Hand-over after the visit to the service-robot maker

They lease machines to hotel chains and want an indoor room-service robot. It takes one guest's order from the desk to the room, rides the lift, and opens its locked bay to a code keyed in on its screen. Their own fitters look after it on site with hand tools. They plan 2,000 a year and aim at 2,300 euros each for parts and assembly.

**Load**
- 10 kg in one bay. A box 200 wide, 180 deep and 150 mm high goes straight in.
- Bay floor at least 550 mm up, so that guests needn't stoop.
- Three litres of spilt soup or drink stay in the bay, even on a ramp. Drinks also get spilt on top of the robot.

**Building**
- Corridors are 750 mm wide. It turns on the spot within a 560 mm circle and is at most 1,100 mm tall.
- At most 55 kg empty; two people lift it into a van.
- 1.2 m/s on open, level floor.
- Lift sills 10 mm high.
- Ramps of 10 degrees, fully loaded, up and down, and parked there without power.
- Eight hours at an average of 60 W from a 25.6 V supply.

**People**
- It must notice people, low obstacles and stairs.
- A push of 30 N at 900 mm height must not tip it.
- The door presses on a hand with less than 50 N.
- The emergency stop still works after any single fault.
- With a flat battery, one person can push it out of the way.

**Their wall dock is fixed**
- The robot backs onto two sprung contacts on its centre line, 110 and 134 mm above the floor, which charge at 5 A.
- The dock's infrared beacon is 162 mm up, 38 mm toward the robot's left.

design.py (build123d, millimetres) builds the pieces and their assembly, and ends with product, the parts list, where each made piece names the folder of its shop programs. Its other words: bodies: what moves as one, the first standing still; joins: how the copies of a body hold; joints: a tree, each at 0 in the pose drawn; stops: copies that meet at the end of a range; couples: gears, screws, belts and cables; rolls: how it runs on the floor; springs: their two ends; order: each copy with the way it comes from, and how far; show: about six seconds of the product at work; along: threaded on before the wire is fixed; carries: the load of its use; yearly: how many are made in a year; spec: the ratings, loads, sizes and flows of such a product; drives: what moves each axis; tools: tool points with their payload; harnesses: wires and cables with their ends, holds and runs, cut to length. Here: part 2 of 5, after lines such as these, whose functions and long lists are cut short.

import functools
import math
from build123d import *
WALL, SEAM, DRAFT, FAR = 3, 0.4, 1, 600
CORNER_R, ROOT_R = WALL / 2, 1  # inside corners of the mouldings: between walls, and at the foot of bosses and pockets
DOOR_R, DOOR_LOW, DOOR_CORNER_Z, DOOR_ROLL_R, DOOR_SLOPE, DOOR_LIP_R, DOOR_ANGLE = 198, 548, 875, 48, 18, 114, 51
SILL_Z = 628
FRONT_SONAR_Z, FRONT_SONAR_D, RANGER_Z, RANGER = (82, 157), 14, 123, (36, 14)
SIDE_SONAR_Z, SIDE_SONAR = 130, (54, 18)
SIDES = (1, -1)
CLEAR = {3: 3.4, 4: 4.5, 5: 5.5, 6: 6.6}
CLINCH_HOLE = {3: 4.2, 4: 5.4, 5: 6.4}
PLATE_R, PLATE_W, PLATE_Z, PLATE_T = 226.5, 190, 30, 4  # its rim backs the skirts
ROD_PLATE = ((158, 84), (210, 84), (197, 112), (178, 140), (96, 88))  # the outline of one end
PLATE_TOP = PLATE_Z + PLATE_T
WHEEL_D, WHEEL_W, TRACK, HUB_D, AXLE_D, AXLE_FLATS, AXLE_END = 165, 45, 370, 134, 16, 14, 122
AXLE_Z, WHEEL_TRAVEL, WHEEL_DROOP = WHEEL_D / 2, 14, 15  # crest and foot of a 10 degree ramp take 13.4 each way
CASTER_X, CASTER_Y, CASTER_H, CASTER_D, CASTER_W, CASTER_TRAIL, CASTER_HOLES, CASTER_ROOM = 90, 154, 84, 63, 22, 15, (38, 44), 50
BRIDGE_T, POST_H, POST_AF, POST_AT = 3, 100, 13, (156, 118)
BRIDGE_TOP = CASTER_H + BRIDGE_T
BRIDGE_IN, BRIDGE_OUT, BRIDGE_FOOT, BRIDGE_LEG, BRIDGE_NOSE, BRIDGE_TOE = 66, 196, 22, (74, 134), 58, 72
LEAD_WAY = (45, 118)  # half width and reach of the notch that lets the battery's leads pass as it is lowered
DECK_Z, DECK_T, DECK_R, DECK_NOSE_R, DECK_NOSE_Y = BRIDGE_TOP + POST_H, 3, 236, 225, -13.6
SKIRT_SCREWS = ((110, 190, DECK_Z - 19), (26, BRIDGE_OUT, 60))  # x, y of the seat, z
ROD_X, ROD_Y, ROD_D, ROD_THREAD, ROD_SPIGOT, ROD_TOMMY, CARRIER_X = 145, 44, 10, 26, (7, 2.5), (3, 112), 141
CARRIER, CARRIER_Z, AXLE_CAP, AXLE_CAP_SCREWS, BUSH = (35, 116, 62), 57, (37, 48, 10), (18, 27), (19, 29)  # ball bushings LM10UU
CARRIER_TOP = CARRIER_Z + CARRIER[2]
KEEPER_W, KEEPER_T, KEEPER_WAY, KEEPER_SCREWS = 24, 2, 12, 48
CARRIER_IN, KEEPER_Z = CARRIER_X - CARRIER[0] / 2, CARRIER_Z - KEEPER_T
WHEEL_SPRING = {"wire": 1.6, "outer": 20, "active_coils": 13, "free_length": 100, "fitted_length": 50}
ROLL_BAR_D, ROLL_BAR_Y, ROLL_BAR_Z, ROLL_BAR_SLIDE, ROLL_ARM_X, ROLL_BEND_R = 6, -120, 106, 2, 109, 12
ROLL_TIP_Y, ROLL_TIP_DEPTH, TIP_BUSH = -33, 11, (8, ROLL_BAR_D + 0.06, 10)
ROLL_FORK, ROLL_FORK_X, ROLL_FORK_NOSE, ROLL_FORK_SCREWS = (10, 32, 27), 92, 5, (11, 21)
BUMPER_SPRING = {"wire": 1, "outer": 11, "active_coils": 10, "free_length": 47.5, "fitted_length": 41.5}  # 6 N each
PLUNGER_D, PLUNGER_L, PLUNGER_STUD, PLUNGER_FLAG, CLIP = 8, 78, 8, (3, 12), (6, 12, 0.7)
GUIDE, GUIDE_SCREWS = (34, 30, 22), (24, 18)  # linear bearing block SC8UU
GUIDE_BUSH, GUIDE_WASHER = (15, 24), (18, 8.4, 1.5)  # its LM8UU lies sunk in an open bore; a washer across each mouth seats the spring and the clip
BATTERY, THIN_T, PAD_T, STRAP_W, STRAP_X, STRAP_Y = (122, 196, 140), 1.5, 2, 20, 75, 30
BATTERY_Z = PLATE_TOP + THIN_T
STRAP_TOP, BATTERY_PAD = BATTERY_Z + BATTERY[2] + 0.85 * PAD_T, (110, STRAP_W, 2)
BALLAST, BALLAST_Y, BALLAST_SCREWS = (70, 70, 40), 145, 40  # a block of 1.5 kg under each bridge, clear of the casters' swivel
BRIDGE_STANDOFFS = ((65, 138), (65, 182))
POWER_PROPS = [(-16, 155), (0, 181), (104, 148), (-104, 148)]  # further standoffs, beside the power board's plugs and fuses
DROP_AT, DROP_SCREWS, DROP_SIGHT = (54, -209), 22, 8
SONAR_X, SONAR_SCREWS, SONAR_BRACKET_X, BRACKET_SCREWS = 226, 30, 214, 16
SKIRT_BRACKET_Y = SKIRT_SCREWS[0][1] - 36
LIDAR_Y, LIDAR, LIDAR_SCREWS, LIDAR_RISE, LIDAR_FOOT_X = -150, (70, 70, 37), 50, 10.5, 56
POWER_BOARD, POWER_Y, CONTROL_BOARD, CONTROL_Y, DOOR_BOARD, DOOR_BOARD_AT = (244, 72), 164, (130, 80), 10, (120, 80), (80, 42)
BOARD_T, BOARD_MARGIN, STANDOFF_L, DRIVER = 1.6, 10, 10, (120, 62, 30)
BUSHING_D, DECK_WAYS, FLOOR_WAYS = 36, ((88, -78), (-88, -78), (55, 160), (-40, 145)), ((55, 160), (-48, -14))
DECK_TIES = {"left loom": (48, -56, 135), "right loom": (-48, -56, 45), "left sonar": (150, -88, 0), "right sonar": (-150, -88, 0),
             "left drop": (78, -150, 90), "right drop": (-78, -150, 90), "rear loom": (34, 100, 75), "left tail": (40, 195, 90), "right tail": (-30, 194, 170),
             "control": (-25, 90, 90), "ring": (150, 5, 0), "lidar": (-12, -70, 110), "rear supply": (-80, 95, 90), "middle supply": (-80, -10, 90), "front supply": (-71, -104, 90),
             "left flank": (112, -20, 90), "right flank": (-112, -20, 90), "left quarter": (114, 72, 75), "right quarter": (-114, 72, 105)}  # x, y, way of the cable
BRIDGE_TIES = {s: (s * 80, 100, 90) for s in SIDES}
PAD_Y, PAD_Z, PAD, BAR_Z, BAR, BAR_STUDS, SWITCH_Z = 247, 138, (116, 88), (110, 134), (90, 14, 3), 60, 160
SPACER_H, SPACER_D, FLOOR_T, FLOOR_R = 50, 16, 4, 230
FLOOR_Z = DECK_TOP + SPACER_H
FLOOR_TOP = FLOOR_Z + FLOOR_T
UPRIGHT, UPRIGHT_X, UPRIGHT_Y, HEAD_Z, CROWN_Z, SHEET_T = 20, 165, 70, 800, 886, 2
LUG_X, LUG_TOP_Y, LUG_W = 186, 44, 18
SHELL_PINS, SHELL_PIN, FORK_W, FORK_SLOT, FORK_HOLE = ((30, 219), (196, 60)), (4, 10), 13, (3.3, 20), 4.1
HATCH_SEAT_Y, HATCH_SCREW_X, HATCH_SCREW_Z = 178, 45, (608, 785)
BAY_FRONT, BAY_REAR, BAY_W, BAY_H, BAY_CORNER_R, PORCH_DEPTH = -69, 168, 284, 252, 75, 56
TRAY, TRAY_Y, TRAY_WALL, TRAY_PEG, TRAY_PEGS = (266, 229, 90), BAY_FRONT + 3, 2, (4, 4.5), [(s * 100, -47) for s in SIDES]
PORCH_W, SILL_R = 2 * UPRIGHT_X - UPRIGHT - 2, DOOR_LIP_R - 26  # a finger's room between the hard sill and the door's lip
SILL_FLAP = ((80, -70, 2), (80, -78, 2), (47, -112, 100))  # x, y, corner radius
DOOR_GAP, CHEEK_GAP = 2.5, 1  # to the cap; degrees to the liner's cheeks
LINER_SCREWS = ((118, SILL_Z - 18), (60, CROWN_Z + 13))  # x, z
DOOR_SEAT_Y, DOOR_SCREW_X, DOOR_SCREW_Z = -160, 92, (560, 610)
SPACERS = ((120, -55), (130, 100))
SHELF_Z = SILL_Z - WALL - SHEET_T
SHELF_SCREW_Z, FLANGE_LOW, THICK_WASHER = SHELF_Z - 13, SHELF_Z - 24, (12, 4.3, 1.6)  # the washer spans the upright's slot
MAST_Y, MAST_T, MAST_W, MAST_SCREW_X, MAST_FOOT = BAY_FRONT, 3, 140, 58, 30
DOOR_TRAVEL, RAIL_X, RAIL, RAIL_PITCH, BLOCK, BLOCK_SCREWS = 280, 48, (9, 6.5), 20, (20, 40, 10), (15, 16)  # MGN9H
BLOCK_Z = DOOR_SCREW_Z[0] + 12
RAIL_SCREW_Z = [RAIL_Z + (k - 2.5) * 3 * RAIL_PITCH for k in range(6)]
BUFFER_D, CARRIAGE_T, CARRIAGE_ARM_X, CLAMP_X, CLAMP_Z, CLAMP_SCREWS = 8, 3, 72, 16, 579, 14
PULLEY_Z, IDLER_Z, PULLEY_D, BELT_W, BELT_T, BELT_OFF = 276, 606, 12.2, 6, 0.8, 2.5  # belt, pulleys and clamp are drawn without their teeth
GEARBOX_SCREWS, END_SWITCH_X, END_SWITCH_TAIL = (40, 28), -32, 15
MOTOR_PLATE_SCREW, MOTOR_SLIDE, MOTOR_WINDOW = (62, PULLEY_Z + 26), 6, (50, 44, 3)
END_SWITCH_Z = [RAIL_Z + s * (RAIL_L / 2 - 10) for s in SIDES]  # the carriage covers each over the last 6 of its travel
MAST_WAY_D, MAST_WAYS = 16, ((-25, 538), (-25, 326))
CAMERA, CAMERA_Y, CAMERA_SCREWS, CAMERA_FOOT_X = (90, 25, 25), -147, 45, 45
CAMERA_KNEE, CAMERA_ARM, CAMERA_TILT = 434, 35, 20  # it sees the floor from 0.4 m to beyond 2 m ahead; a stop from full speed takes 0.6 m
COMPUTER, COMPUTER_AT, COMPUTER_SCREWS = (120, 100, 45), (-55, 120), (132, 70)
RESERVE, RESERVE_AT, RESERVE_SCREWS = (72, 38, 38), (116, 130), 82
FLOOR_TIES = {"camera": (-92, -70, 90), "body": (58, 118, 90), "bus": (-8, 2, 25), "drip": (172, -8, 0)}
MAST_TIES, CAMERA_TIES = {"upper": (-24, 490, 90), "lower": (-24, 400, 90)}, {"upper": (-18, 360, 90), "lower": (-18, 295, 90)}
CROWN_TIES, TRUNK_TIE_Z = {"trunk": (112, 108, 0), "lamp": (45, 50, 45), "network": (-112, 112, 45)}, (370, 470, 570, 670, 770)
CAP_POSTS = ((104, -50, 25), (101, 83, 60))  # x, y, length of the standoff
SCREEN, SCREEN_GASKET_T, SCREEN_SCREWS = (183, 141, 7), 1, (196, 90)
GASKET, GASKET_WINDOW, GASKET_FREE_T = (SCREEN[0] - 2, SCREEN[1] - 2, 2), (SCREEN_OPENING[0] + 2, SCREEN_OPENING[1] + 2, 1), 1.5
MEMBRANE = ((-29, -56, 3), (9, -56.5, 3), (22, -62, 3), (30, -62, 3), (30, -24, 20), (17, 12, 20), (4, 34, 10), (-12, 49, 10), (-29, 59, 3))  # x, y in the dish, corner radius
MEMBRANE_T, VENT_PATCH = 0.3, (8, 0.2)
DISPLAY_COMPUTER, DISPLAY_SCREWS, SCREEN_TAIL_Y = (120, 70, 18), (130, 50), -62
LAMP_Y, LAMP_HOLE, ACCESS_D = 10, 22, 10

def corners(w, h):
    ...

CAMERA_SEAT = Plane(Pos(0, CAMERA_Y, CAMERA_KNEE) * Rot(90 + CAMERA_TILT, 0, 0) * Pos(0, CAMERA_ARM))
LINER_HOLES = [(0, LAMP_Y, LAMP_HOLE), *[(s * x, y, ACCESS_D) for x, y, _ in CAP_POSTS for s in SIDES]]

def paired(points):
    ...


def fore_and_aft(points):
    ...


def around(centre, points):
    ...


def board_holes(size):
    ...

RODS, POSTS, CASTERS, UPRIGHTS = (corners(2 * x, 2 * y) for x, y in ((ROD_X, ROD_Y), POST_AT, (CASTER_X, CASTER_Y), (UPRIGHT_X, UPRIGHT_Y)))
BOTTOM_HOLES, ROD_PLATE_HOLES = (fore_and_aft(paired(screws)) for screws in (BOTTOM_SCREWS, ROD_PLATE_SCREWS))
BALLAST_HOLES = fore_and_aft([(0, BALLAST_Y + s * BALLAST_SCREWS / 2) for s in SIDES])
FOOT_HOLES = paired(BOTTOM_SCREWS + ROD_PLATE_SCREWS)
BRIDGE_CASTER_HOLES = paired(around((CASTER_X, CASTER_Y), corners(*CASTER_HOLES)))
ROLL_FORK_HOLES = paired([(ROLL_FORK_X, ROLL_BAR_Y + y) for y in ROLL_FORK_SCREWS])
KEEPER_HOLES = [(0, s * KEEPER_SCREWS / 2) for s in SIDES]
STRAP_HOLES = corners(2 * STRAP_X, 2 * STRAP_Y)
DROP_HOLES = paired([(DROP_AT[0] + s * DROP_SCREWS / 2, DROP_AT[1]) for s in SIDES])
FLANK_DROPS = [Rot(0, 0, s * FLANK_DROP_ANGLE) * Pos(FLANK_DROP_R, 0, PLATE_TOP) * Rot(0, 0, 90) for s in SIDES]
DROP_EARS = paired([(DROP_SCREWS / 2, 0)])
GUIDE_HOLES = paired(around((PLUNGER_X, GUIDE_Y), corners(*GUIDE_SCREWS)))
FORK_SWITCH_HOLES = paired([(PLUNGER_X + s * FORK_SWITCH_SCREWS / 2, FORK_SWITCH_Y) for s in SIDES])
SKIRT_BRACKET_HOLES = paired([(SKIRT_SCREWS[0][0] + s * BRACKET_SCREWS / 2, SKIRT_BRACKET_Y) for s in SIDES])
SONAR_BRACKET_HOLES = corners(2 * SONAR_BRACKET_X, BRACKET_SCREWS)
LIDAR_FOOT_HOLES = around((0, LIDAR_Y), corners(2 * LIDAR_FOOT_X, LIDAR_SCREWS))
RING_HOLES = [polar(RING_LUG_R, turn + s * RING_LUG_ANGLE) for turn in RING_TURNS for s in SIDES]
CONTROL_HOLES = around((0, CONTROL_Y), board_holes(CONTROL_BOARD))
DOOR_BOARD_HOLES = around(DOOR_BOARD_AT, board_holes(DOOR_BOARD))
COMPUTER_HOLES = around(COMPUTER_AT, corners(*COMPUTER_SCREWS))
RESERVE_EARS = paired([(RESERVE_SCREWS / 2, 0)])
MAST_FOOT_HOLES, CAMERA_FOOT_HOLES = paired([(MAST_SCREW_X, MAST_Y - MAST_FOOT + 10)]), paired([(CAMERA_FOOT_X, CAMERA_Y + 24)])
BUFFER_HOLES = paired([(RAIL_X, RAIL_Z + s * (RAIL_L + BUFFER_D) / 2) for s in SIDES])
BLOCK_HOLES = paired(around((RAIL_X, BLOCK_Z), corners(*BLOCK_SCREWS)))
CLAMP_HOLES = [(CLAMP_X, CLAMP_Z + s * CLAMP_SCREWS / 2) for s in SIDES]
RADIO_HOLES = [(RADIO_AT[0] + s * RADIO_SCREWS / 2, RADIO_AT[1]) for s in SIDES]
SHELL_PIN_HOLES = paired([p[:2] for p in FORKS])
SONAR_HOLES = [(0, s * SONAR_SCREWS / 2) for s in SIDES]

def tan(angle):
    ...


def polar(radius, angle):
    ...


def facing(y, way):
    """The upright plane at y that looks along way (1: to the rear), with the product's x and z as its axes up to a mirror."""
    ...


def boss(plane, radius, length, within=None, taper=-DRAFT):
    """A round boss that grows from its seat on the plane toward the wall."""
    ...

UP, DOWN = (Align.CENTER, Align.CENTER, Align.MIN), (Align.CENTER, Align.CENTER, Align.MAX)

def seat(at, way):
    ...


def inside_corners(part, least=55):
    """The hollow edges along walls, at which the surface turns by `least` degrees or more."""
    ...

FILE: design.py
def bay_form(grow=0, past=0):
    """The bay: level floor, ceiling and sides drafted toward the opening."""
    depth = BAY_REAR + grow - BAY_FRONT
    with BuildPart() as form:
        for y in (-past, depth):
            lean = 2 * y * tan(DRAFT)
            with BuildSketch(facing(BAY_FRONT + y, -1)):
                with Locations((0, SILL_Z - grow)):
                    Rectangle(BAY_W + 2 * grow - lean, BAY_H + 2 * grow - lean, align=(Align.CENTER, Align.MIN))
        loft(ruled=True)
        fillet(form.edges().group_by(Axis.Y)[-1].filter_by(lambda e: abs(e.center().X) > 1), BAY_CORNER_R + grow)
        fillet([e for e in form.edges() if e.bounding_box().size.Z < 20 and e.center().Y > BAY_FRONT + 1], 10 + grow)
    return form.part


def bay_porch():
    """Floor and cheeks run on, thinning, to the room that the door sweeps; the cheeks back its edges against a push"""
    with BuildPart() as porch:
        for ahead_by, thinner in ((0, 0), (PORCH_DEPTH, 0.55)):
            inner, outer, top = PORCH_W / 2 - WALL + thinner, PORCH_W / 2 - thinner, SILL_Z + BAY_H - 10
            half = [(outer, SILL_Z - WALL + 2.8 * thinner), (outer, top), (inner, top), (inner, SILL_Z)]
            with BuildSketch(facing(BAY_FRONT - ahead_by, -1)):
                Polygon(*half, *[(-x, z) for x, z in half[::-1]], align=None)
        loft(ruled=True)
        with BuildSketch():
            Polygon((0, 0), polar(FAR, -90 - DOOR_ANGLE - CHEEK_GAP), polar(FAR, -90 + DOOR_ANGLE + CHEEK_GAP), align=None)
            Circle(SILL_R, mode=Mode.SUBTRACT)
        extrude(amount=CROWN_Z, mode=Mode.SUBTRACT)
    return porch.part


@functools.cache
def liner_blank():
    flange_top = LINER_SCREWS[1][1] + 8
    with BuildPart() as liner:
        add(bay_form(WALL))
        with BuildSketch(facing(BAY_FRONT + WALL, -1)):
            Rectangle(PORCH_W, flange_top, align=(Align.CENTER, Align.MIN))
            with Locations(paired(LINER_SCREWS)):
                Circle(CLEAR[4] / 2, mode=Mode.SUBTRACT)
        extrude(amount=WALL)
        fillet(inside_corners(liner.part), CORNER_R)
        with BuildSketch(facing(BAY_FRONT + 2 * WALL, -1)):  # under the floor, two tabs are all that stays of the flange
            Rectangle(FAR, SILL_Z - WALL, align=(Align.CENTER, Align.MIN))
            with Locations([(s * LINER_SCREWS[0][0], LINER_SCREWS[0][1] + 6) for s in SIDES]):
                RectangleRounded(30, 30, 5, mode=Mode.SUBTRACT)
        extrude(amount=3 * WALL, mode=Mode.SUBTRACT)
        add(bay_form(0, 5), mode=Mode.SUBTRACT)
        add(bay_porch())
        fillet(inside_corners(liner.part).filter_by(lambda e: abs(e.center().X) > BAY_W / 2 + WALL), CORNER_R)
    return liner.part


def make_bay_liner():
    """The bay's walls; they are drilled for the lamp, for the driver that reaches the cap's screws, and for the tray's pegs"""
    with BuildPart() as liner:
        add(liner_blank())
        for x, y, d in LINER_HOLES:
            with Locations((x, y, CROWN_Z)):
                Cylinder(d / 2, 20, align=DOWN, mode=Mode.SUBTRACT)
        with Locations([(x, y, SILL_Z) for x, y in TRAY_PEGS]):
            Cylinder(CLEAR[4] / 2, 4 * WALL, mode=Mode.SUBTRACT)
    return liner.part


def tray_form(inset=0):
    width, depth, height = TRAY
    with BuildPart() as form:
        with BuildSketch(level(inset)) as plan:
            with Locations((0, TRAY_Y + depth / 2)):
                Rectangle(width - 2 * inset, depth - 2 * inset)
            fillet(plan.vertices().group_by(Axis.Y)[-1], BAY_CORNER_R - 3 - inset)
            fillet(plan.vertices().group_by(Axis.Y)[0], 16 - inset)
        extrude(amount=height)
        draft(form.faces().filter_by(lambda f: abs(f.normal_at().Z) < 0.1), Plane.XY, -DRAFT)
        fillet(form.faces().sort_by(Axis.Z)[0].edges(), 10 - inset)
    return form.part


def make_bay_tray():
    """A tub without holes: level, it keeps 5 litres of a spill, and its rim keeps cans and bottles out of the door's way. It lifts out with its two pegs to be washed"""
    with BuildPart() as tray:
        add(tray_form())
        add(tray_form(TRAY_WALL), mode=Mode.SUBTRACT)
        add([boss(seat((x, y, 0), (0, 0, -1)), TRAY_PEG[0] / 2, TRAY_PEG[1], taper=5) for x, y in TRAY_PEGS])
    return tray.part


def flap_outline():
    return [*SILL_FLAP[::-1], *[(-x, y, r) for x, y, r in SILL_FLAP]]


def die_cut(outline, t):
    with BuildPart() as blank:
        with BuildSketch() as plan:
            Polygon(*[p[:2] for p in outline], align=None)
            for x, y, r in outline:
                fillet(plan.vertices().sort_by_distance((x, y))[0], r)
        extrude(amount=t)
    return blank.part


def make_sill_flap():
    """Closes the gap between the sill and the lowered door, and gives way to a finger"""
    return die_cut(flap_outline(), PAD_T)


def make_grille_membrane():
    """Waterproof acoustic cloth, glued under a whole field of speaker holes, so that a spill runs off down the dish; turned over for the right"""
    return die_cut(MEMBRANE, MEMBRANE_T)


# ---------------------------------------------------------------- sheet metal
def bent(plane, points, t, width):
    """A strip bent at each inner point of its middle line, inner radius t, centred on the plane."""
    line = [Vector(p) for p in points]
    normals = [(b - a).normalized().cross(Vector(0, 0, t / 2)) for a, b in zip(line, line[1:])]
    steps = [normals[0], *((a + b) / (1 + a.dot(b) / a.dot(a)) for a, b in zip(normals, normals[1:])), normals[-1]]
    with BuildPart() as strip:
        with BuildSketch(plane) as section:
            Polygon(*[p + s for p, s in zip(line, steps)], *[p - s for p, s in zip(line, steps)][::-1], align=None)
            for before, corner, step in zip(line, line[1:-1], steps[1:]):
                inward = step if step.dot(before - corner) > 0 else -step
                fillet(section.vertices().sort_by_distance(corner + inward)[0], t)
                fillet(section.vertices().sort_by_distance(corner - inward)[0], 2 * t)
        extrude(amount=width / 2, both=True)
    return strip.part


def holes(plane, *patterns, reach=8):
    """Cutters for round holes through a wall at the plane; each pattern is a diameter and its places."""
    return [Solid.make_cylinder(d / 2, 2 * reach, Plane(plane.from_local_coords((*p, -reach)), z_dir=plane.z_dir)) for d, places in patterns
            for p in places]


def tie_slots(plane, ties, t):
    """Pairs of slots that leave a bar for a cable tie."""
    with BuildPart() as slots:
        with BuildSketch(plane):
            with Locations([Pos(x, y) * Rot(0, 0, way) for x, y, way in ties.values()]):
                with GridLocations(0, t + 5, 1, 2):
                    SlotOverall(t + 5, t)
        extrude(amount=8, both=True)
    return slots.part


def level(z):
    return Plane.XY.offset(z)


def make_bottom_plate():
    """It carries the battery and the ballast, and comes off downward with them on eight screws; the four on its middle line hold the ballast."""
    with BuildPart() as plate:
        with BuildSketch(level(PLATE_Z)) as plan:
            Circle(PLATE_R)
            Rectangle(PLATE_W, FAR, mode=Mode.INTERSECT)
            for x, y in CASTERS:
                SlotCenterPoint((2 * x, y), (x, y), 2 * CASTER_ROOM, mode=Mode.SUBTRACT)
            with Locations(corners(PLATE_W, 2 * PLATE_R)):
                Rectangle(PLATE_W - 2 * BRIDGE_TOE - 4, 2 * CASTER_ROOM, mode=Mode.SUBTRACT)
            fillet(plan.vertices().filter_by(lambda v: BRIDGE_TOE < abs(v.X) and abs(abs(v.X) - CASTER_X) > 1), 4)
        extrude(amount=PLATE_T)
        patterns = [(CLEAR[5], BOTTOM_HOLES + BALLAST_HOLES), (4, STRAP_HOLES), (CLEAR[4], fore_and_aft(DROP_HOLES)), (DROP_SIGHT + 1, fore_and_aft(paired([DROP_AT])))]
        add(holes(level(PLATE_Z), *patterns), mode=Mode.SUBTRACT)
    return plate.part


def make_rod_plate():
    """Joins the two bridges, and spaces a wheel's guide rods in two reamed holes, as the deck does above.
    Its wings reach round the tyre and carry a drop sensor each; drawn at the left."""
    with BuildPart() as plate:
        with BuildSketch(level(PLATE_Z)) as plan:
            Polygon(*ROD_PLATE, *[(x, -y) for x, y in ROD_PLATE[::-1]], align=None)
            fillet(plan.vertices(), 4)
        extrude(amount=PLATE_T)
        for place in FLANK_DROPS:
            add(holes(Plane(place), (DROP_SIGHT, [(0, 0)]), (3, DROP_EARS)), mode=Mode.SUBTRACT)
        add(holes(level(PLATE_Z), (ROD_SPIGOT[0], RODS[::2]), (CLEAR[5], ROD_PLATE_HOLES[::2])), mode=Mode.SUBTRACT)
    return plate.part


def make_caster_bridge():
    """A three-legged stool over two casters, drawn at the rear; it also carries two posts, two drop sensors, and the power board, or the driver and the anti-roll bar."""
    top, foot, t = BRIDGE_TOP - BRIDGE_T / 2, PLATE_TOP + BRIDGE_T / 2, BRIDGE_T
    near, far, bay = BRIDGE_IN + 2 * t + 2, BRIDGE_OUT - 2 * t - 1, (BATTERY[0] / 2 + 5, BATTERY[1] / 2 + 5)
    half = [LEAD_WAY, (LEAD_WAY[0], bay[1]), bay, (bay[0], near), (BRIDGE_LEG[1] + 6, near), (168, 104), (168, 140), (122, 183), (85, far)]
    with BuildPart() as bridge:
        with BuildSketch(level(CASTER_H)) as plan:
            Polygon(*half, *[(-x, y) for x, y in half[::-1]], align=None)
            fillet(plan.vertices(), 4)
        extrude(amount=t)
        y = BRIDGE_IN + t / 2
        for side in SIDES:
            add(bent(Plane.YZ.offset(side * sum(BRIDGE_LEG) / 2), [(near + 5, top), (y, top), (y, foot), (BRIDGE_IN - BRIDGE_FOOT, foot)], t,
                     BRIDGE_LEG[1] - BRIDGE_LEG[0]))
        y = BRIDGE_OUT - t / 2
        add(bent(Plane.YZ, [(far - 5, top), (y, top), (y, foot), (BRIDGE_OUT + BRIDGE_FOOT, foot)], t, 2 * BRIDGE_NOSE))
        with BuildSketch(level(PLATE_TOP)):
            with Locations((0, BRIDGE_OUT + BRIDGE_FOOT)):
                Rectangle(2 * BRIDGE_TOE, BRIDGE_FOOT - 2 * t, align=(Align.CENTER, Align.MAX))
        extrude(amount=t)
        Cylinder(PLATE_R - 1, BRIDGE_TOP + 1, align=UP, mode=Mode.INTERSECT)
        patterns = [(CLINCH_HOLE[5], BRIDGE_CASTER_HOLES), (CLEAR[6], paired([POST_AT])), (CLINCH_HOLE[3], paired(BRIDGE_STANDOFFS) + POWER_PROPS)]
        add(holes(level(CASTER_H), *patterns), mode=Mode.SUBTRACT)
        add(holes(level(PLATE_TOP), (CLINCH_HOLE[5], FOOT_HOLES)), mode=Mode.SUBTRACT)
        add(holes(level(PLATE_TOP).rotated((0, 0, 180)), (3, DROP_HOLES), (DROP_SIGHT, paired([DROP_AT]))), mode=Mode.SUBTRACT)
        add(holes(level(CASTER_H).rotated((0, 0, 180)), (4, ROLL_FORK_HOLES)), mode=Mode.SUBTRACT)
        add(holes(facing(BRIDGE_OUT, -1), (CLINCH_HOLE[4], paired([SKIRT_SCREWS[1][::2]]))), mode=Mode.SUBTRACT)
        add(tie_slots(level(CASTER_H), BRIDGE_TIES, t), mode=Mode.SUBTRACT)
    return bridge.part


def make_battery_tray():
    y, z = BATTERY[1] / 2 + THIN_T + 0.5, PLATE_TOP + THIN_T / 2
    with BuildPart() as tray:
        add(bent(Plane.YZ, [(-y, z + 25), (-y, z), (y, z), (y, z + 25)], THIN_T, BATTERY[0] - 12))
        with BuildSketch(level(PLATE_TOP)):
            RectangleRounded(2 * STRAP_X + 18, 2 * STRAP_Y + STRAP_W, 3)
        extrude(amount=THIN_T)
        add(holes(level(PLATE_TOP), (CLEAR[4], STRAP_HOLES)), mode=Mode.SUBTRACT)
    return tray.part


def strap_line():
    x, low, top = BATTERY[0] / 2 + THIN_T, BATTERY_Z + THIN_T / 2, STRAP_TOP + THIN_T / 2
    return [(-STRAP_X - 9, low), (-x, low), (-x, top), (x, top), (x, low), (STRAP_X + 9, low)]


def make_battery_strap():
    with BuildPart() as strap:
        add(bent(Plane.XZ, strap_line(), THIN_T, STRAP_W))
        add(holes(level(BATTERY_Z), (CLEAR[4], paired([(STRAP_X, 0)]))), mode=Mode.SUBTRACT)
    return strap.part


def make_battery_pad():
    with BuildPart() as pad:
        with BuildSketch():
            RectangleRounded(*BATTERY_PAD)
        extrude(amount=PAD_T)
    return pad.part


def make_axle_cap():
    """It spans the axle; four M6 at 5 N m bend it to half its yield."""
    with BuildPart() as cap:
        with BuildSketch():
            RectangleRounded(*AXLE_CAP[:2], 5)
        extrude(amount=AXLE_CAP[2])
        add(holes(level(AXLE_CAP[2] / 2), (CLEAR[6], corners(*AXLE_CAP_SCREWS))), mode=Mode.SUBTRACT)
    return cap.part


def make_bush_keeper():
    """Screwed under the carrier, it shuts the ball bushings in their seats, and lands on the rebound buffers."""
    with BuildPart() as keeper:
        with BuildSketch():
            SlotCenterToCenter(2 * ROD_Y, KEEPER_W, rotation=90)
        extrude(amount=KEEPER_T)
        add(holes(Plane.XY, (KEEPER_WAY, [(0, s * ROD_Y) for s in SIDES]), (CLEAR[4], KEEPER_HOLES)), mode=Mode.SUBTRACT)
    return keeper.part


def make_roll_bar_fork():
    """The anti-roll bar turns in its slot, and slides back a little as its arms swing."""
    width, length, height = ROLL_FORK
    with BuildPart() as fork:
        with BuildSketch(Plane.YZ) as side:
            with Locations((-ROLL_FORK_NOSE, 0)):
                Rectangle(length, height, align=Align.MIN)
            with Locations((-ROLL_FORK_NOSE, ROLL_BAR_Z - BRIDGE_TOP)):
                SlotCenterToCenter(2 * (ROLL_FORK_NOSE + ROLL_BAR_SLIDE), ROLL_BAR_D + 0.2, mode=Mode.SUBTRACT)
            chamfer(side.vertices().group_by(Axis.X)[0], 1)
        extrude(amount=width / 2, both=True)
        add(holes(Plane.XY, (CLEAR[4], [(0, y) for y in ROLL_FORK_SCREWS]), reach=height), mode=Mode.SUBTRACT)
    return fork.part


def make_base_deck():
    with BuildPart() as deck:
        with BuildSketch(level(DECK_Z)):
            Circle(DECK_R)
            with Locations((0, DECK_NOSE_Y)):  # takes a knock off the front skirt at the end of its travel
                Circle(DECK_NOSE_R)
        extrude(amount=DECK_T)
        patterns = [(CLEAR[6], POSTS + paired(SPACERS)), (ROD_SPIGOT[0], RODS), (CLEAR[4], GUIDE_HOLES + SKIRT_BRACKET_HOLES), (BUSHING_D, DECK_WAYS)]
        patterns += [(3, FORK_SWITCH_HOLES), (CLEAR[3], SONAR_BRACKET_HOLES), (CLINCH_HOLE[3], RING_HOLES + CONTROL_HOLES + LIDAR_FOOT_HOLES)]
        add(holes(level(DECK_Z), *patterns), mode=Mode.SUBTRACT)
        add(tie_slots(level(DECK_Z), DECK_TIES, DECK_T), mode=Mode.SUBTRACT)
    return deck.part


def make_skirt_bracket():
    _, y, z = SKIRT_SCREWS[0]
    t = BRIDGE_T
    with BuildPart() as bracket:
        add(bent(Plane.YZ, [(SKIRT_BRACKET_Y - 9, DECK_Z - t / 2), (y - t / 2, DECK_Z - t / 2), (y - t / 2, z - 9)], t, 34))
        add(holes(level(DECK_Z), (CLINCH_HOLE[4], paired([(BRACKET_SCREWS / 2, SKIRT_BRACKET_Y)]))), mode=Mode.SUBTRACT)
        add(holes(facing(y, -1), (CLINCH_HOLE[4], [(0, z)])), mode=Mode.SUBTRACT)
    return bracket.part


def make_sonar_bracket():
    x, z = SONAR_X - BRIDGE_T / 2, DECK_Z - BRIDGE_T / 2
    with BuildPart() as bracket:
        add(bent(Plane.XZ, [(SONAR_BRACKET_X - 6, z), (x, z), (x, SIDE_SONAR_Z - 24)], BRIDGE_T, 28))
        add(holes(level(DECK_Z), (3, SONAR_BRACKET_HOLES[::2])), mode=Mode.SUBTRACT)
        add(holes(Plane.YZ.offset(SONAR_X), (CLEAR[3], [(0, SIDE_SONAR_Z + s * SONAR_SCREWS / 2) for s in SIDES])), mode=Mode.SUBTRACT)
    return bracket.part


def make_lidar_bracket():
    x, low, top = LIDAR[0] / 2 + 8, THIN_T / 2, LIDAR_RISE - THIN_T / 2
    with BuildPart() as bracket:
        add(bent(Plane.XZ, [(-LIDAR_FOOT_X - 6, low), (-x, low), (-x, top), (x, top), (x, low), (LIDAR_FOOT_X + 6, low)], THIN_T, LIDAR[1] - 6))
        add(holes(level(LIDAR_RISE / 2), (CLEAR[3], corners(LIDAR_SCREWS, LIDAR_SCREWS) + corners(2 * LIDAR_FOOT_X, LIDAR_SCREWS))),
            mode=Mode.SUBTRACT)
    return bracket.part


def make_charging_bar():
    with BuildPart() as bar:
        with BuildSketch():
            SlotOverall(*BAR[:2])
        extrude(amount=BAR[2])
        add(holes(Plane.XY, (4, paired([(BAR_STUDS / 2, 0)]))), mode=Mode.SUBTRACT)
    return bar.part


def make_body_floor():
    with BuildPart() as floor:
        with BuildSketch(level(FLOOR_Z)):
            Circle(FLOOR_R)
        extrude(amount=FLOOR_T)
        nuts = MAST_FOOT_HOLES + CAMERA_FOOT_HOLES
        patterns = [(CLEAR[5], UPRIGHTS), (CLEAR[6], paired(SPACERS)), (CLINCH_HOLE[4], nuts), (CLINCH_HOLE[3], DOOR_BOARD_HOLES + COMPUTER_HOLES),
                    (BUSHING_D, FLOOR_WAYS), (SHELL_PIN[0], SHELL_PIN_HOLES), (3, around(RESERVE_AT, RESERVE_EARS))]
        add(holes(level(FLOOR_Z), *patterns, (12, [polar(205, 90 + 6 * k) for k in range(-5, 6)])), mode=Mode.SUBTRACT)  # the last let the cooling air in
        add(tie_slots(level(FLOOR_Z), FLOOR_TIES, FLOOR_T), mode=Mode.SUBTRACT)
    return floor.part


def make_bay_shelf():
    t, z = SHEET_T, SHELF_Z + SHEET_T / 2
    side, front, rear, end = UPRIGHT_X - UPRIGHT / 2 - t / 2, MAST_Y + MAST_T + t / 2, HATCH_SEAT_Y - t / 2, UPRIGHT_Y + UPRIGHT / 2
    half = [(139, front + 4), (139, -end), (side - 4, -end), (side - 4, 112), (70, rear - 4)]
    with BuildPart() as shelf:
        with BuildSketch(level(SHELF_Z)):
            Polygon(*half, *[(-x, y) for x, y in half[::-1]], align=None)
        extrude(amount=t)
        for s in SIDES:
            add(bent(Plane.XZ, [(s * (side - 8), z), (s * side, z), (s * side, FLANGE_LOW)], t, 2 * end))
            add(bent(Plane.YZ.offset(s * 85), [(front + 8, z), (front, z), (front, FLANGE_LOW)], t, 90))
        add(bent(Plane.YZ, [(rear - 8, z), (rear, z), (rear, FLANGE_LOW)], t, 120))
        add(holes(Plane.YZ, (CLINCH_HOLE[4], paired([(UPRIGHT_Y, SHELF_SCREW_Z)])), reach=UPRIGHT_X), mode=Mode.SUBTRACT)
        add(holes(facing(front, -1), (CLINCH_HOLE[4], paired([(MAST_SCREW_X, SHELF_SCREW_Z), LINER_SCREWS[0]]))), mode=Mode.SUBTRACT)
        add(holes(facing(rear, -1), (CLINCH_HOLE[4], paired([(HATCH_SCREW_X, HATCH_SCREW_Z[0])]))), mode=Mode.SUBTRACT)
        add(holes(facing(front, -1), (ACCESS_D, paired([(DOOR_SCREW_X, DOOR_SCREW_Z[1])]))), mode=Mode.SUBTRACT)  # for the driver of the door's screws
        add(holes(level(SHELF_Z), (CLEAR[6], TRAY_PEGS)), mode=Mode.SUBTRACT)
    return shelf.part


def make_head_plate():
    """A hat over the bay: its brims lie on the uprights, its crown carries the cap."""
    t, top, brim, side = SHEET_T, CROWN_Z + SHEET_T / 2, HEAD_Z + SHEET_T / 2, BAY_W / 2 + WALL + 3
    front, rear = BAY_FRONT + WALL + t / 2, HATCH_SEAT_Y - t / 2
    start, end = front + 4, UPRIGHT_Y + UPRIGHT / 2 - 2  # the brims end inside the uprights' faces, clear of the trunks that run up these
    half = [(side - 4, start), (side - 4, 112), (70, rear - 4)]
    with BuildPart() as plate:
        with BuildSketch(level(CROWN_Z)):
            Polygon(*half, *[(-x, y) for x, y in half[::-1]], align=None)
        with BuildSketch(level(HEAD_Z)):
            Polygon((side + 8, -end), (178, -end), (196, -54), (196, 54), (178, end), (side + 8, end), align=None)
            mirror(about=Plane.YZ)
        extrude(amount=t, dir=(0, 0, 1))
        add(bent(facing((start + end) / 2, -1), [(-side - 12, brim), (-side, brim), (-side, top), (side, top), (side, brim), (side + 12, brim)], t,
                 end - start))
        add(bent(Plane.YZ, [(front + 8, top), (front, top), (front, LINER_SCREWS[1][1] + 8)], t, 150))
        add(bent(Plane.YZ, [(rear - 8, top), (rear, top), (rear, HATCH_SCREW_Z[1] - 10)], t, 120))
        add(holes(level(HEAD_Z), (CLEAR[5], UPRIGHTS), (CLINCH_HOLE[4], corners(2 * LUG_X, 2 * LUG_TOP_Y))), mode=Mode.SUBTRACT)
        add(holes(level(CROWN_Z), (CLEAR[4], paired([p[:2] for p in CAP_POSTS])), (CLINCH_HOLE[3], RADIO_HOLES), (LAMP_HOLE + 6, [(0, LAMP_Y)])),
            mode=Mode.SUBTRACT)
        add(tie_slots(level(CROWN_Z), CROWN_TIES, 3), mode=Mode.SUBTRACT)
        add(holes(facing(front, -1), (CLINCH_HOLE[4], paired(LINER_SCREWS[1:]))), mode=Mode.SUBTRACT)
        add(holes(facing(rear, -1), (CLINCH_HOLE[4], paired([(HATCH_SCREW_X, HATCH_SCREW_Z[1])]))), mode=Mode.SUBTRACT)
    return plate.part

def make_door_mast():
    """It carries the door's drive. The motor's pulley and screw heads pass through its window."""
    y, z, face = MAST_Y + MAST_T / 2, FLOOR_TOP + MAST_T / 2, facing(MAST_Y, -1)
    with BuildPart() as mast:
        add(bent(Plane.YZ, [(MAST_Y - MAST_FOOT, z), (y, z), (y, SHELF_Z)], MAST_T, MAST_W))
        add(holes(level(FLOOR_TOP), (CLEAR[4], MAST_FOOT_HOLES)), mode=Mode.SUBTRACT)
        tapped = [(3, paired([(RAIL_X, h) for h in RAIL_SCREW_Z]) + [(END_SWITCH_X, h) for h in END_SWITCH_Z] + BUFFER_HOLES)]
        tapped += [(4, paired([MOTOR_PLATE_SCREW]))]
        add(holes(face, *tapped, (CLEAR[4], paired([(MAST_SCREW_X, SHELF_SCREW_Z)])), (MAST_WAY_D, MAST_WAYS)), mode=Mode.SUBTRACT)
        add(tie_slots(face, MAST_TIES, MAST_T), mode=Mode.SUBTRACT)
        with BuildSketch(face):
            with Locations((0, IDLER_Z)):
                SlotOverall(CLEAR[5] + 6, CLEAR[5], rotation=90)  # the belt is tensioned here
            with Locations((0, PULLEY_Z + MOTOR_SLIDE / 2 + 1)):
                RectangleRounded(*MOTOR_WINDOW)
        extrude(amount=-MAST_T, mode=Mode.SUBTRACT)
    return mast.part


def make_motor_plate():
    """Holds the door motor on the back of the mast. With its two screws eased it slides up, the belt runs free, and the door moves by hand."""
    x, z = MOTOR_PLATE_SCREW
    with BuildPart() as plate:
        with BuildSketch() as plan:
            Rectangle(GEARBOX_SCREWS[0] + 16, GEARBOX_SCREWS[1] + 16)
            with Locations((0, z - PULLEY_Z - MOTOR_SLIDE / 2)):
                Rectangle(MAST_W, MOTOR_SLIDE + 16)
            fillet(plan.vertices(), 3)
            with Locations(paired([(x, z - PULLEY_Z - MOTOR_SLIDE / 2)])):
                SlotCenterToCenter(MOTOR_SLIDE, CLEAR[4], rotation=90, mode=Mode.SUBTRACT)
        extrude(amount=MAST_T)
        add(holes(Plane.XY, (CLEAR[3], corners(*GEARBOX_SCREWS)), (14, [(0, 0)])), mode=Mode.SUBTRACT)
    return plate.part


def make_door_carriage():
    back, ear = MAST_Y - BLOCK[2] - CARRIAGE_T / 2, DOOR_SEAT_Y + CARRIAGE_T / 2
    half = [(CARRIAGE_ARM_X, back), (CARRIAGE_ARM_X, ear), (DOOR_SCREW_X + 9, ear)]
    with BuildPart() as carriage:
        add(bent(level(BLOCK_Z), [(-x, y) for x, y in half[::-1]] + half, CARRIAGE_T, BLOCK[1]))
        with BuildSketch(facing(DOOR_SEAT_Y, 1)):
            with Locations(paired([(DOOR_SCREW_X, BLOCK_Z)])):
                RectangleRounded(18, DOOR_SCREW_Z[1] + 9 - BLOCK_Z, 4, align=(Align.CENTER, Align.MIN))
        extrude(amount=CARRIAGE_T)
        add(holes(facing(back, -1), (CLEAR[3], BLOCK_HOLES + CLAMP_HOLES)), mode=Mode.SUBTRACT)
        add(holes(facing(ear, -1), (CLEAR[4], paired([(DOOR_SCREW_X, z) for z in DOOR_SCREW_Z]))), mode=Mode.SUBTRACT)
        with BuildSketch(facing(back, -1)):
            with Locations((0, PULLEY_Z + DOOR_TRAVEL - 5)):
                SlotOverall(31, 21, rotation=90)  # passes over the pulley
        extrude(amount=CARRIAGE_T, both=True, mode=Mode.SUBTRACT)
    return carriage.part


def make_camera_bracket():
    y, z = CAMERA_Y + MAST_T / 2, FLOOR_TOP + MAST_T / 2
    tip = CAMERA_SEAT.from_local_coords((0, 10, -MAST_T / 2))
    with BuildPart() as bracket:
        add(bent(Plane.YZ, [(y + 20, z), (y, z), (y, CAMERA_KNEE + MAST_T / 2 * tan(CAMERA_TILT / 2)), (tip.Y, tip.Z)], MAST_T, 58))
        with BuildSketch(level(FLOOR_TOP)):
            with Locations((0, CAMERA_FOOT_HOLES[0][1])):
                RectangleRounded(2 * CAMERA_FOOT_X + 18, 28, 4)
        extrude(amount=MAST_T)
        add(holes(level(FLOOR_TOP), (CLEAR[4], CAMERA_FOOT_HOLES)), mode=Mode.SUBTRACT)
        add(holes(CAMERA_SEAT, (CLEAR[3], paired([(CAMERA_SCREWS / 2, 0)]))), mode=Mode.SUBTRACT)
        add(tie_slots(facing(y, -1), CAMERA_TIES, MAST_T), mode=Mode.SUBTRACT)
    return bracket.part


def make_screen_bracket():
    with BuildPart() as bracket:
        with BuildSketch():
            RectangleRounded(SCREEN_SCREWS[0] + 10, SCREEN_SCREWS[1] + 10, 5)
            with GridLocations(SCREEN_SCREWS[0] + 10, 0, 2, 1):  # passes the cap's rear standoffs
                Circle(12, mode=Mode.SUBTRACT)
        extrude(amount=-SHEET_T)
        add(holes(Plane.XY, (CLEAR[3], corners(*SCREEN_SCREWS)), (CLINCH_HOLE[3], corners(*DISPLAY_SCREWS))), mode=Mode.SUBTRACT)
    return bracket.part


def make_screen_gasket():
    with BuildPart() as gasket:
        with BuildSketch():
            RectangleRounded(*GASKET)
            RectangleRounded(*GASKET_WINDOW, mode=Mode.SUBTRACT)
        extrude(amount=GASKET_FREE_T)
    return gasket.part


# ---------------------------------------------------------------- turned, milled, sawn and coiled pieces
TAP_DEPTH, DRILL_DEPTH, END_CHAMFER, LEAD_IN, ROD_L = 14, 19, 1, 0.5, DECK_Z - PLATE_TOP
PITCH = {3: 0.5, 4: 0.7, 5: 0.8, 6: 1, 10: 1.5, 16: 1, 22: 1}


def tapped(plane, d, depth=TAP_DEPTH, drilled=DRILL_DEPTH):
    """The cutter for a blind tapped hole under the plane: thread, tap drill and its point."""
    r = (d - PITCH[d]) / 2
    with BuildPart() as hole:
        with BuildSketch(Plane(plane.origin, x_dir=plane.x_dir, z_dir=-plane.y_dir)):
            Polygon((0, 0), (0, -drilled - r * tan(20)), (r, -drilled), (r, -depth), (d / 2, -depth), (d / 2, 0), align=None)
        revolve(axis=Axis(plane.origin, plane.z_dir))
    return hole.part


def both_ends(length, d):
    return [tapped(level(length), d), tapped(seat((0, 0, 0), (0, 0, -1)), d)]


SPIGOT_D, SPIGOT_LEAD = ROD_SPIGOT[0] - 0.02, 0.3


def make_guide_rod():
    """A spigot at each end locates it; a pin through the cross hole holds it while its lower screw is tightened."""
    spigot = ROD_SPIGOT[1]
    with BuildPart() as rod:
        Cylinder(ROD_D / 2, ROD_L, align=UP)
        chamfer(rod.edges().filter_by(GeomType.CIRCLE), LEAD_IN)
        with Locations((0, 0, ROD_L / 2)):
            Cylinder(SPIGOT_D / 2, ROD_L + 2 * spigot)
        rims = rod.edges().filter_by(GeomType.CIRCLE).sort_by(Axis.Z)
        chamfer([rims[0], rims[-1]], SPIGOT_LEAD)
        add([tapped(level(ROD_L + spigot), 5), tapped(seat((0, 0, -spigot), (0, 0, -1)), 5)], mode=Mode.SUBTRACT)
        add(holes(facing(0, -1), (ROD_TOMMY[0], [(0, ROD_TOMMY[1])])), mode=Mode.SUBTRACT)
    return rod.part


def make_hex_post():
    with BuildPart() as post:
        with BuildSketch():
            RegularPolygon(POST_AF / 2, 6, major_radius=False)
        extrude(amount=POST_H)
        with BuildPart(mode=Mode.INTERSECT) as turned_ends:
            Cylinder(POST_AF / 2 + 1.5, POST_H, align=UP)
            chamfer(turned_ends.edges().filter_by(GeomType.CIRCLE), 2 * END_CHAMFER)
        add(both_ends(POST_H, 6), mode=Mode.SUBTRACT)
    return post.part


def make_spacer():
    with BuildPart() as spacer:
        Cylinder(SPACER_D / 2, SPACER_H, align=UP)
        chamfer(spacer.edges().filter_by(GeomType.CIRCLE), END_CHAMFER)
        add(both_ends(SPACER_H, 6), mode=Mode.SUBTRACT)
    return spacer.part


def make_ballast_block():
    """Sawn from flat bar; two of them keep the casters down when someone pushes the robot."""
    with BuildPart() as block:
        Box(*BALLAST, align=UP)
        chamfer(block.edges(), END_CHAMFER)
        add([tapped(seat((0, s * BALLAST_SCREWS / 2, 0), (0, 0, -1)), 5) for s in SIDES], mode=Mode.SUBTRACT)
    return block.part


CLIP_AT = BUMPER_SPRING["fitted_length"] + GUIDE[1] + 2 * GUIDE_WASHER[2]
PLUNGER_RELIEF, TOMMY_D, TOMMY_Z = (3.8, 1.5), 2.5, 4.5


def make_plunger():
    """M5 stud for the skirt, a cross hole to tighten it by, a groove for the clip that is the forward stop, and a tail that breaks the light beam."""
    with BuildPart() as plunger:
        Cylinder(PLUNGER_D / 2, PLUNGER_L, align=UP)
        Cylinder(2.5, PLUNGER_STUD, align=DOWN)
        Cylinder(PLUNGER_FLAG[0] / 2, PLUNGER_L + PLUNGER_FLAG[1], align=UP)
        chamfer(plunger.edges().filter_by(GeomType.CIRCLE).filter_by(lambda e: e.radius > 3 or e.center().Z < -1), LEAD_IN)
        for z, d, width in ((CLIP_AT, CLIP[0], CLIP[2] + 0.05), (-PLUNGER_RELIEF[1], *PLUNGER_RELIEF)):
            with BuildSketch(level(z)):
                Circle(PLUNGER_D)
                Circle(d / 2, mode=Mode.SUBTRACT)
            extrude(amount=width, mode=Mode.SUBTRACT)
        add(holes(facing(0, -1), (TOMMY_D, [(0, TOMMY_Z)])), mode=Mode.SUBTRACT)
    return plunger.part


AXLE_SLOT = (AXLE_FLATS + 0.1, CARRIER_TOP - AXLE_Z + AXLE_D / 2)
SADDLE, BUSH_SEAT, ROD_WAY = (AXLE_CAP[1] + 6, AXLE_SLOT[1] - AXLE_D + 0.5), 2 * BUSH[1], ROD_D + 1
KEEPER_TAPS, KEEPER_DEPTHS = around((ROD_X - CARRIER_X, 0), KEEPER_HOLES), (10, 13)  # thread, tap drill
TIP_SEATS = [seat((-CARRIER[0] / 2, s * ROLL_TIP_Y, ROLL_BAR_Z - CARRIER_TOP), (1, 0, 0)) for s in SIDES]


def make_axle_carrier():
    """The slot takes the axle's flats and so its torque; the axle stands 0.5 proud of the saddle, so that the cap squeezes it.
    Two ball bushings for each rod slip in from below, up to a shoulder, and the keeper shuts them in.
    Of the two holes in the inner face, the one that comes to lie ahead takes the anti-roll bar."""
    rods = [(ROD_X - CARRIER_X, s * ROD_Y, -CARRIER[2]) for s in SIDES]
    with BuildPart() as carrier:
        Box(*CARRIER, align=DOWN)
        for gap in (SADDLE, AXLE_SLOT):
            Box(CARRIER[0], *gap, align=DOWN, mode=Mode.SUBTRACT)
        with Locations(rods):
            Cylinder(BUSH[0] / 2, BUSH_SEAT, align=UP, mode=Mode.SUBTRACT)
            Cylinder(ROD_WAY / 2, CARRIER[2], align=UP, mode=Mode.SUBTRACT)
        chamfer(carrier.edges().filter_by(GeomType.CIRCLE).group_by(Axis.Z)[0], LEAD_IN)
        add([tapped(Plane((x, y, -SADDLE[1])), 6) for x, y in corners(*AXLE_CAP_SCREWS)], mode=Mode.SUBTRACT)
        add([tapped(seat((x, y, -CARRIER[2]), (0, 0, -1)), 4, *KEEPER_DEPTHS) for x, y in KEEPER_TAPS], mode=Mode.SUBTRACT)
        with Locations([p.offset(ROLL_TIP_DEPTH) for p in TIP_SEATS]):
            Cylinder(TIP_BUSH[0] / 2, ROLL_TIP_DEPTH, align=DOWN, mode=Mode.SUBTRACT)
            Cone(TIP_BUSH[0] / 2, 0, TIP_BUSH[0] / 2 * tan(31), align=UP, mode=Mode.SUBTRACT)
    return carrier.part


def roll_bar_line():
    half = [(CARRIER_IN + ROLL_TIP_DEPTH, ROLL_TIP_Y), (ROLL_ARM_X, ROLL_TIP_Y), (ROLL_ARM_X, ROLL_BAR_Y)]
    return [*half, *[(-x, y) for x, y in half[::-1]]]


def make_anti_roll_bar():
    """A torsion spring between the two carriers: it swings freely when both wheels rise or drop, and twists when the body leans."""
    with BuildPart() as bar:
        with BuildLine() as path:
            FilletPolyline(*roll_bar_line(), radius=ROLL_BEND_R)
        with BuildSketch(Plane(roll_bar_line()[0], z_dir=(1, 0, 0))):
            Circle(ROLL_BAR_D / 2)
        sweep(path=path.line)
        chamfer(bar.faces().filter_by(GeomType.PLANE).edges(), LEAD_IN)
    return bar.part


UPRIGHT_THREAD, UPRIGHT_CORE = 5, 4.2


def upright_outline():
    """20 x 20 profile with four slots of 6."""
    side = [(10, -9.2), (10, -3.1), (8.2, -3.1), (8.2, -5.6), (6.8, -5.6), (4, -2.8), (4, 2.8), (6.8, 5.6), (8.2, 5.6), (8.2, 3.1), (10, 3.1),
            (10, 9.2)]
    return [(c * x - s * y, s * x + c * y) for c, s in ((1, 0), (0, 1), (-1, 0), (0, -1)) for x, y in side]


def make_upright():
    length = HEAD_Z - FLOOR_TOP
    with BuildPart() as upright:
        with BuildSketch():
            Polygon(*upright_outline(), align=None)
            Circle(UPRIGHT_CORE / 2, mode=Mode.SUBTRACT)
        extrude(amount=length)
        with Locations((0, 0, 0), (0, 0, length - TAP_DEPTH)):
            Cylinder(UPRIGHT_THREAD / 2, TAP_DEPTH, align=UP, mode=Mode.SUBTRACT)
        add(holes(Plane.YZ, (CLEAR[4], [(0, SHELF_SCREW_Z - FLOOR_TOP)])), mode=Mode.SUBTRACT)  # it sets the shelf's height
    return upright.part


def tube(outer, bore, length):
    with BuildPart() as ring:
        with BuildSketch():
            Circle(outer / 2)
            Circle(bore / 2, mode=Mode.SUBTRACT)
        extrude(amount=length)
    return ring.part


def coil(spring):
    return tube(spring["outer"], spring["outer"] - 2 * spring["wire"], spring["fitted_length"])


def make_wheel_spring():
    return coil(WHEEL_SPRING)


def make_bumper_spring():
    return coil(BUMPER_SPRING)


# ---------------------------------------------------------------- circuit boards
POWER_HOLES = around((0, -POWER_Y), paired(BRIDGE_STANDOFFS) + POWER_PROPS)
BOARD_CORNER_R, BOARD_HOLE = 3, 3.2


def bare_board(size, places):
    with BuildPart() as board:
        with BuildSketch():
            RectangleRounded(*size, BOARD_CORNER_R)
            with Locations(places):
                Circle(BOARD_HOLE / 2, mode=Mode.SUBTRACT)
        extrude(amount=BOARD_T)
    return board.part


def make_power_board():
    return bare_board(POWER_BOARD, POWER_HOLES)


def make_control_board():
    return bare_board(CONTROL_BOARD, board_holes(CONTROL_BOARD))


def make_door_board():
    return bare_board(DOOR_BOARD, board_holes(DOOR_BOARD))


def turned(*profile):
    with BuildPart() as part:
        with BuildSketch(Plane.XZ):
            Polygon(*profile, align=None)
        revolve(axis=Axis.Z)
    return part.part


def headed(d, length, head, key, socket):
    with BuildPart() as screw:
        add(turned((0, -length), (0.38 * d, -length), (d / 2, 0.12 * d - length), (d / 2, 0), *head, (0, head[-1][1])))
        with BuildSketch(level(head[-1][1])):
            RegularPolygon(key / 2, 6, major_radius=False)
        extrude(amount=-socket, mode=Mode.SUBTRACT)
    return screw.part


def button_screw(d, length):
    """ISO 7380"""
    r, k, key = {3: (2.85, 1.65, 2), 4: (3.8, 2.2, 2.5), 5: (4.75, 2.75, 3), 6: (5.25, 3.3, 4)}[d]
    return headed(d, length, [(r, 0), (r, 0.15 * k), (0.9 * r, 0.4 * k), (0.48 * r, k)], key, 0.6 * k)


def cap_screw(d, length):
    """ISO 4762"""
    r, key = {3: (2.75, 2.5), 5: (4.25, 4), 6: (5, 5)}[d]
    return headed(d, length, [(r, 0), (r, 0.9 * d), (0.9 * r, d)], key, 0.55 * d)


def tapping_screw():
    with BuildPart() as screw:
        add(turned((0, -9.5), (0.3, -9.5), (1.45, -7.2), (1.45, 0), (2.75, 0), (2.75, 1.4), (1.8, 2.4), (0, 2.4)))
        with BuildSketch(level(2.4)):
            Rectangle(2.8, 0.7)
            Rectangle(0.7, 2.8)
        extrude(amount=-1.3, mode=Mode.SUBTRACT)
    return screw.part


def set_screw():
    with BuildPart() as screw:
        Cylinder(1.5, 4, align=DOWN)
        with BuildSketch():
            RegularPolygon(0.75, 6, major_radius=False)
        extrude(amount=-2, mode=Mode.SUBTRACT)
    return screw.part


def hex_nut(d, flats, height, collar=0):
    with BuildPart() as nut:
        with BuildSketch():
            RegularPolygon(flats / 2, 6, major_radius=False)
        extrude(amount=height)
        if collar:
            with Locations((0, 0, height)):
                Cone(0.47 * flats, 0.4 * flats, collar, align=UP)
        Hole(d / 2)
    return nut.part


def clinch_nut(d):
    r, height = {3: (3.15, 1.5), 4: (3.95, 2), 5: (4.35, 2)}[d]
    return turned((d / 2, -0.9), (CLINCH_HOLE[d] / 2, -0.9), (CLINCH_HOLE[d] / 2, 0), (r, 0), (r, height), (d / 2, height))


def dowel(d, length):
    with BuildPart() as pin:
        Cylinder(d / 2, length, align=UP)
        chamfer(pin.edges().filter_by(GeomType.CIRCLE), 0.3)
    return pin.part


def insert(d, length):
    return turned((d / 2, -length), (d / 2 + 0.5, -length), (d / 2 + 0.5, 0), (d / 2, 0))


def slot_nut():
    """Its origin lies in the profile's face, and y runs along the slot."""
    with BuildPart() as nut:
        with BuildSketch(Plane.XZ):
            half = [(2.9, -5.7), (5.2, -3.3), (5.2, -1.8), (2.95, -1.8), (2.95, -0.6)]
            Polygon(*half, *[(-x, z) for x, z in half[::-1]], align=None)
        extrude(amount=5, both=True)
        Hole(2)
    return nut.part


def hex_standoff(length):
    with BuildPart() as standoff:
        with BuildSketch():
            RegularPolygon(3.5, 6, major_radius=False)
        extrude(amount=-length)
        Cylinder(2, 6, align=UP)
        with Locations((0, 0, -length)):
            Cylinder(2, 10, align=UP, mode=Mode.SUBTRACT)
    return standoff.part


def cable_bushing(panel, hole=BUSHING_D):
    r = hole / 2
    return turned((r - 1.2, -7), (r - 0.4, -7), (r + 0.4, -panel), (r, -panel), (r, 0), (r + 2, 0), (r + 2, 1.5), (r - 0.4, 1.5), (r - 1.2, 0.5))


HUB_W, HUB_BORE, HUB_BEARINGS, AXLE_IN = 43, 114, (-21, 9), TRACK / 2 - AXLE_END
BRAKE_FACE, BRAKE_GAP = 17, 0.1  # the inside of the rotor's outer cover, and the armature's stroke


def hub_stator():
    """Axle with two flats, spider and 27 wound teeth; z runs outward from the middle of the wheel."""
    with BuildPart() as stator:
        add(turned((0, -AXLE_IN), (AXLE_D / 2 - 0.5, -AXLE_IN), (AXLE_D / 2, 0.5 - AXLE_IN), (AXLE_D / 2, -24), (8.5, -24), (8.5, -11), (11, -11),
                   (11, -3), (38, -3), (38, -12),
                   (HUB_BORE / 2 - 0.6, -12), (HUB_BORE / 2 - 0.6, 12), (38, 12), (38, 3), (11, 3), (11, 9), (8.5, 9), (8.5, 19), (0, 19)))
        with BuildSketch():
            with PolarLocations(HUB_BORE / 2 - 6, 27):
                Rectangle(16, 2.5)
        extrude(amount=13, both=True, mode=Mode.SUBTRACT)
        with Locations([(s * (AXLE_FLATS / 2 + 2), 0, -AXLE_IN) for s in SIDES]):
            Box(4, AXLE_D, CARRIER_X + CARRIER[0] / 2 - AXLE_END, align=UP, mode=Mode.SUBTRACT)
    return stator.part


def brake_magnet():
    """The coil and springs of the hub's brake, on the stator's spider."""
    return turned((25, 3), (37.5, 3), (37.5, 13), (34.5, 13), (34.5, 12.5), (28.5, 12.5), (28.5, 13), (25, 13))


def brake_armature():
    """The lined disc, drawn pulled in; without current the springs press it on the rotor's outer cover."""
    return turned((25, 13), (50, 13), (50, BRAKE_FACE - BRAKE_GAP), (36, BRAKE_FACE - BRAKE_GAP), (36, 16), (25, 16))


def hub_rotor():
    r, w, bore = HUB_D / 2, HUB_W / 2, HUB_BORE / 2
    return turned((14, -w - 1), (r - 8, -w), (r, -w), (r, w), (r - 8, w), (0, w + 1), (0, 20), (14, 20), (14, 19), (17.5, 19), (17.5, 9), (21, 9),
                  (24, BRAKE_FACE), (bore, BRAKE_FACE),
                  (bore, -17), (24, -17), (21, -11), (17.5, -11), (17.5, -21), (14, -21))


def tyre(outer, bore, width, edge):
    with BuildPart() as ring:
        Cylinder(outer / 2, width)
        fillet(ring.edges().filter_by(GeomType.CIRCLE), edge)
        Hole(bore / 2)
    return ring.part


def caster_plate():
    with BuildPart() as plate:
        with BuildSketch():
            RectangleRounded(CASTER_HOLES[0] + 14, CASTER_HOLES[1] + 14, 6)
        extrude(amount=-3)
        Cylinder(17, 8, align=DOWN)
        Cylinder(5, 16, align=DOWN)
        with Locations((0, 0, -14.1)):
            Cylinder(9, 2.5, align=DOWN)
        add(holes(Plane.XY, (CLEAR[5], corners(*CASTER_HOLES))), mode=Mode.SUBTRACT)
    return plate.part


def caster_fork():
    axle = (CASTER_TRAIL, CASTER_D / 2 - CASTER_H)
    with BuildPart() as fork:
        with BuildSketch(Plane.YZ):
            Polygon((-11, -12), (axle[0] - 8, axle[1] - 6), (axle[0] + 7, axle[1] - 6), (axle[0] + 7, axle[1] + 8), (11, -12), align=None)
        extrude(amount=CASTER_W / 2 + 3, both=True)
        Box(CASTER_W + 1, FAR, FAR, mode=Mode.SUBTRACT)
        with Locations((0, 0, -8)):
            Cylinder(18, 6, align=DOWN)
            Cylinder(5.05, 6, align=DOWN, mode=Mode.SUBTRACT)
        with Locations((0, *axle)):
            Cylinder(4, CASTER_W + 7, rotation=(0, 90, 0))
    return fork.part


def unit(size, ears=None, bores=(), sockets=(), corner=2):
    """A cased unit standing on z = 0. ears: the size of its fixing flange; bores: diameter, depth, places; sockets: middle and size of each."""
    with BuildPart() as case:
        for at, socket in sockets:
            with Locations(at):
                Box(*socket)
                Box(*(v if v == 4 else v - 1.2 for v in socket), mode=Mode.SUBTRACT)
        for length, width, height in filter(None, (size, ears)):
            with BuildSketch():
                RectangleRounded(length, width, corner)
            extrude(amount=height)
        for d, depth, places in bores:
            with Locations(places):
                Cylinder(d / 2, depth, align=UP, mode=Mode.SUBTRACT)
    return case.part


def with_socket(body, at, size=(6.2, 3.6, 7)):
    """A small socket sunk into a sensor's or lamp's case."""
    with BuildPart() as part:
        add(body)
        with Locations(at):
            Box(*size, mode=Mode.SUBTRACT)
    return part.part


def drop_sensor():
    return with_socket(unit((14, 10, 12), (DROP_SCREWS + 8, 10, 2), [(CLEAR[3], 2, DROP_EARS), (7, 1, [(0, 0)])]), (0, 0, 12))


def side_sonar():
    with BuildPart() as sensor:
        add(with_socket(unit((*SIDE_SONAR[::-1], 18), bores=[(3, 6, SONAR_HOLES)], corner=8.5), (0, SIDE_SONAR[0] / 2, 5), (6.2, 7, 3.6)))
        with Locations([(x, y, 18) for x, y in SONAR_HOLES]):
            Hole(FRONT_SONAR_D / 2, 0.6)
    return sensor.part


def bay_lamp():
    r = LAMP_HOLE / 2
    return with_socket(turned((0, -3), (13, -3), (15, 0), (r, 0), (r, 4), (r + 0.35, 4), (r - 0.2, 8), (r - 1, 14), (0, 14)), (0, 0, 14),
                       (6.2, 4.7, 9))


def finned(case, size, count):
    with BuildPart() as part:
        add(case)
        with Locations((0, 0, size[2])):
            with GridLocations(size[0] / (count + 1), 0, count, 1):
                Box(size[0] / (count + 1) - 2.5, size[1], 7, align=DOWN, mode=Mode.SUBTRACT)
    return part.part


def battery():
    with BuildPart() as pack:
        Box(*BATTERY, align=UP)
        fillet(pack.edges(), 3)
        with Locations((-20, BATTERY[1] / 2, 120)):
            Box(8, 4, 6)
    return pack.part


def reserve_battery():
    return unit(RESERVE, (RESERVE_SCREWS + 8, 12, 2), [(CLEAR[3], 2, RESERVE_EARS)])


def charge_socket():
    return turned((0, -13), (3.25, -13), (3.25, -8), (4, -8), (4, 0), (5, 0), (5, 2), (2.8, 2), (2.8, -9), (1, -9), (1, 1), (0, 1))


DRIVER_SOCKETS = {"supply": ((0, 18), (16, 8)), "bus": ((0, -18), (10, 6)), "stop": ((-21, 18), (7, 6)),
                  **{f"{kind} {s}": ((s * 42, y), size) for s in SIDES for kind, y, size in (("phases", 16, (14, 6)), ("encoder", -14, (20, 6)))}}
COMPUTER_SOCKETS = {"supply": (48, (9, 9)), "serial": (28, (10, 6)), "lidar": (4, (13, 6)), "camera": (-20, (14, 7)), "network": (-44, (16, 14))}


def servo_driver():
    sockets = [((*at, DRIVER[2]), (*size, 4)) for at, size in DRIVER_SOCKETS.values()]
    return unit(DRIVER, (DRIVER[0] + 24, DRIVER[1], 2),
                [(CLEAR[3], 2, corners(2 * BRIDGE_STANDOFFS[0][0], BRIDGE_STANDOFFS[1][1] - BRIDGE_STANDOFFS[0][1]))], sockets)


def navigation_computer():
    sockets = [((x, -COMPUTER[1] / 2, 20), (w, 4, h)) for x, (w, h) in COMPUTER_SOCKETS.values()]
    return finned(unit(COMPUTER, (COMPUTER_SCREWS[0] + 10, COMPUTER[1] - 16, 2), [(CLEAR[3], 2, corners(*COMPUTER_SCREWS))], sockets), COMPUTER, 14)


DISPLAY_SOCKETS = {"supply": (45, -1, (8, 6)), "network": (-45, -1, (16, 13)), "screen": (0, 1, (22, 5)), "microphones": (-26, 1, (10, 5)),
                   "speaker 1": (46, 1, (6, 5)), "speaker -1": (-46, 1, (6, 5))}
AERIAL_SOCKET = (-14, 11)  # y and z, on each end


def display_computer():
    sockets = [((x, s * DISPLAY_COMPUTER[1] / 2, 9), (w, 4, h)) for x, s, (w, h) in DISPLAY_SOCKETS.values()]
    sockets += [((s * DISPLAY_COMPUTER[0] / 2, *AERIAL_SOCKET), (4, 6, 6)) for s in SIDES]
    return unit(DISPLAY_COMPUTER, (DISPLAY_COMPUTER[0] + 18, DISPLAY_COMPUTER[1] - 8, 2), [(CLEAR[3], 2, corners(*DISPLAY_SCREWS))], sockets)
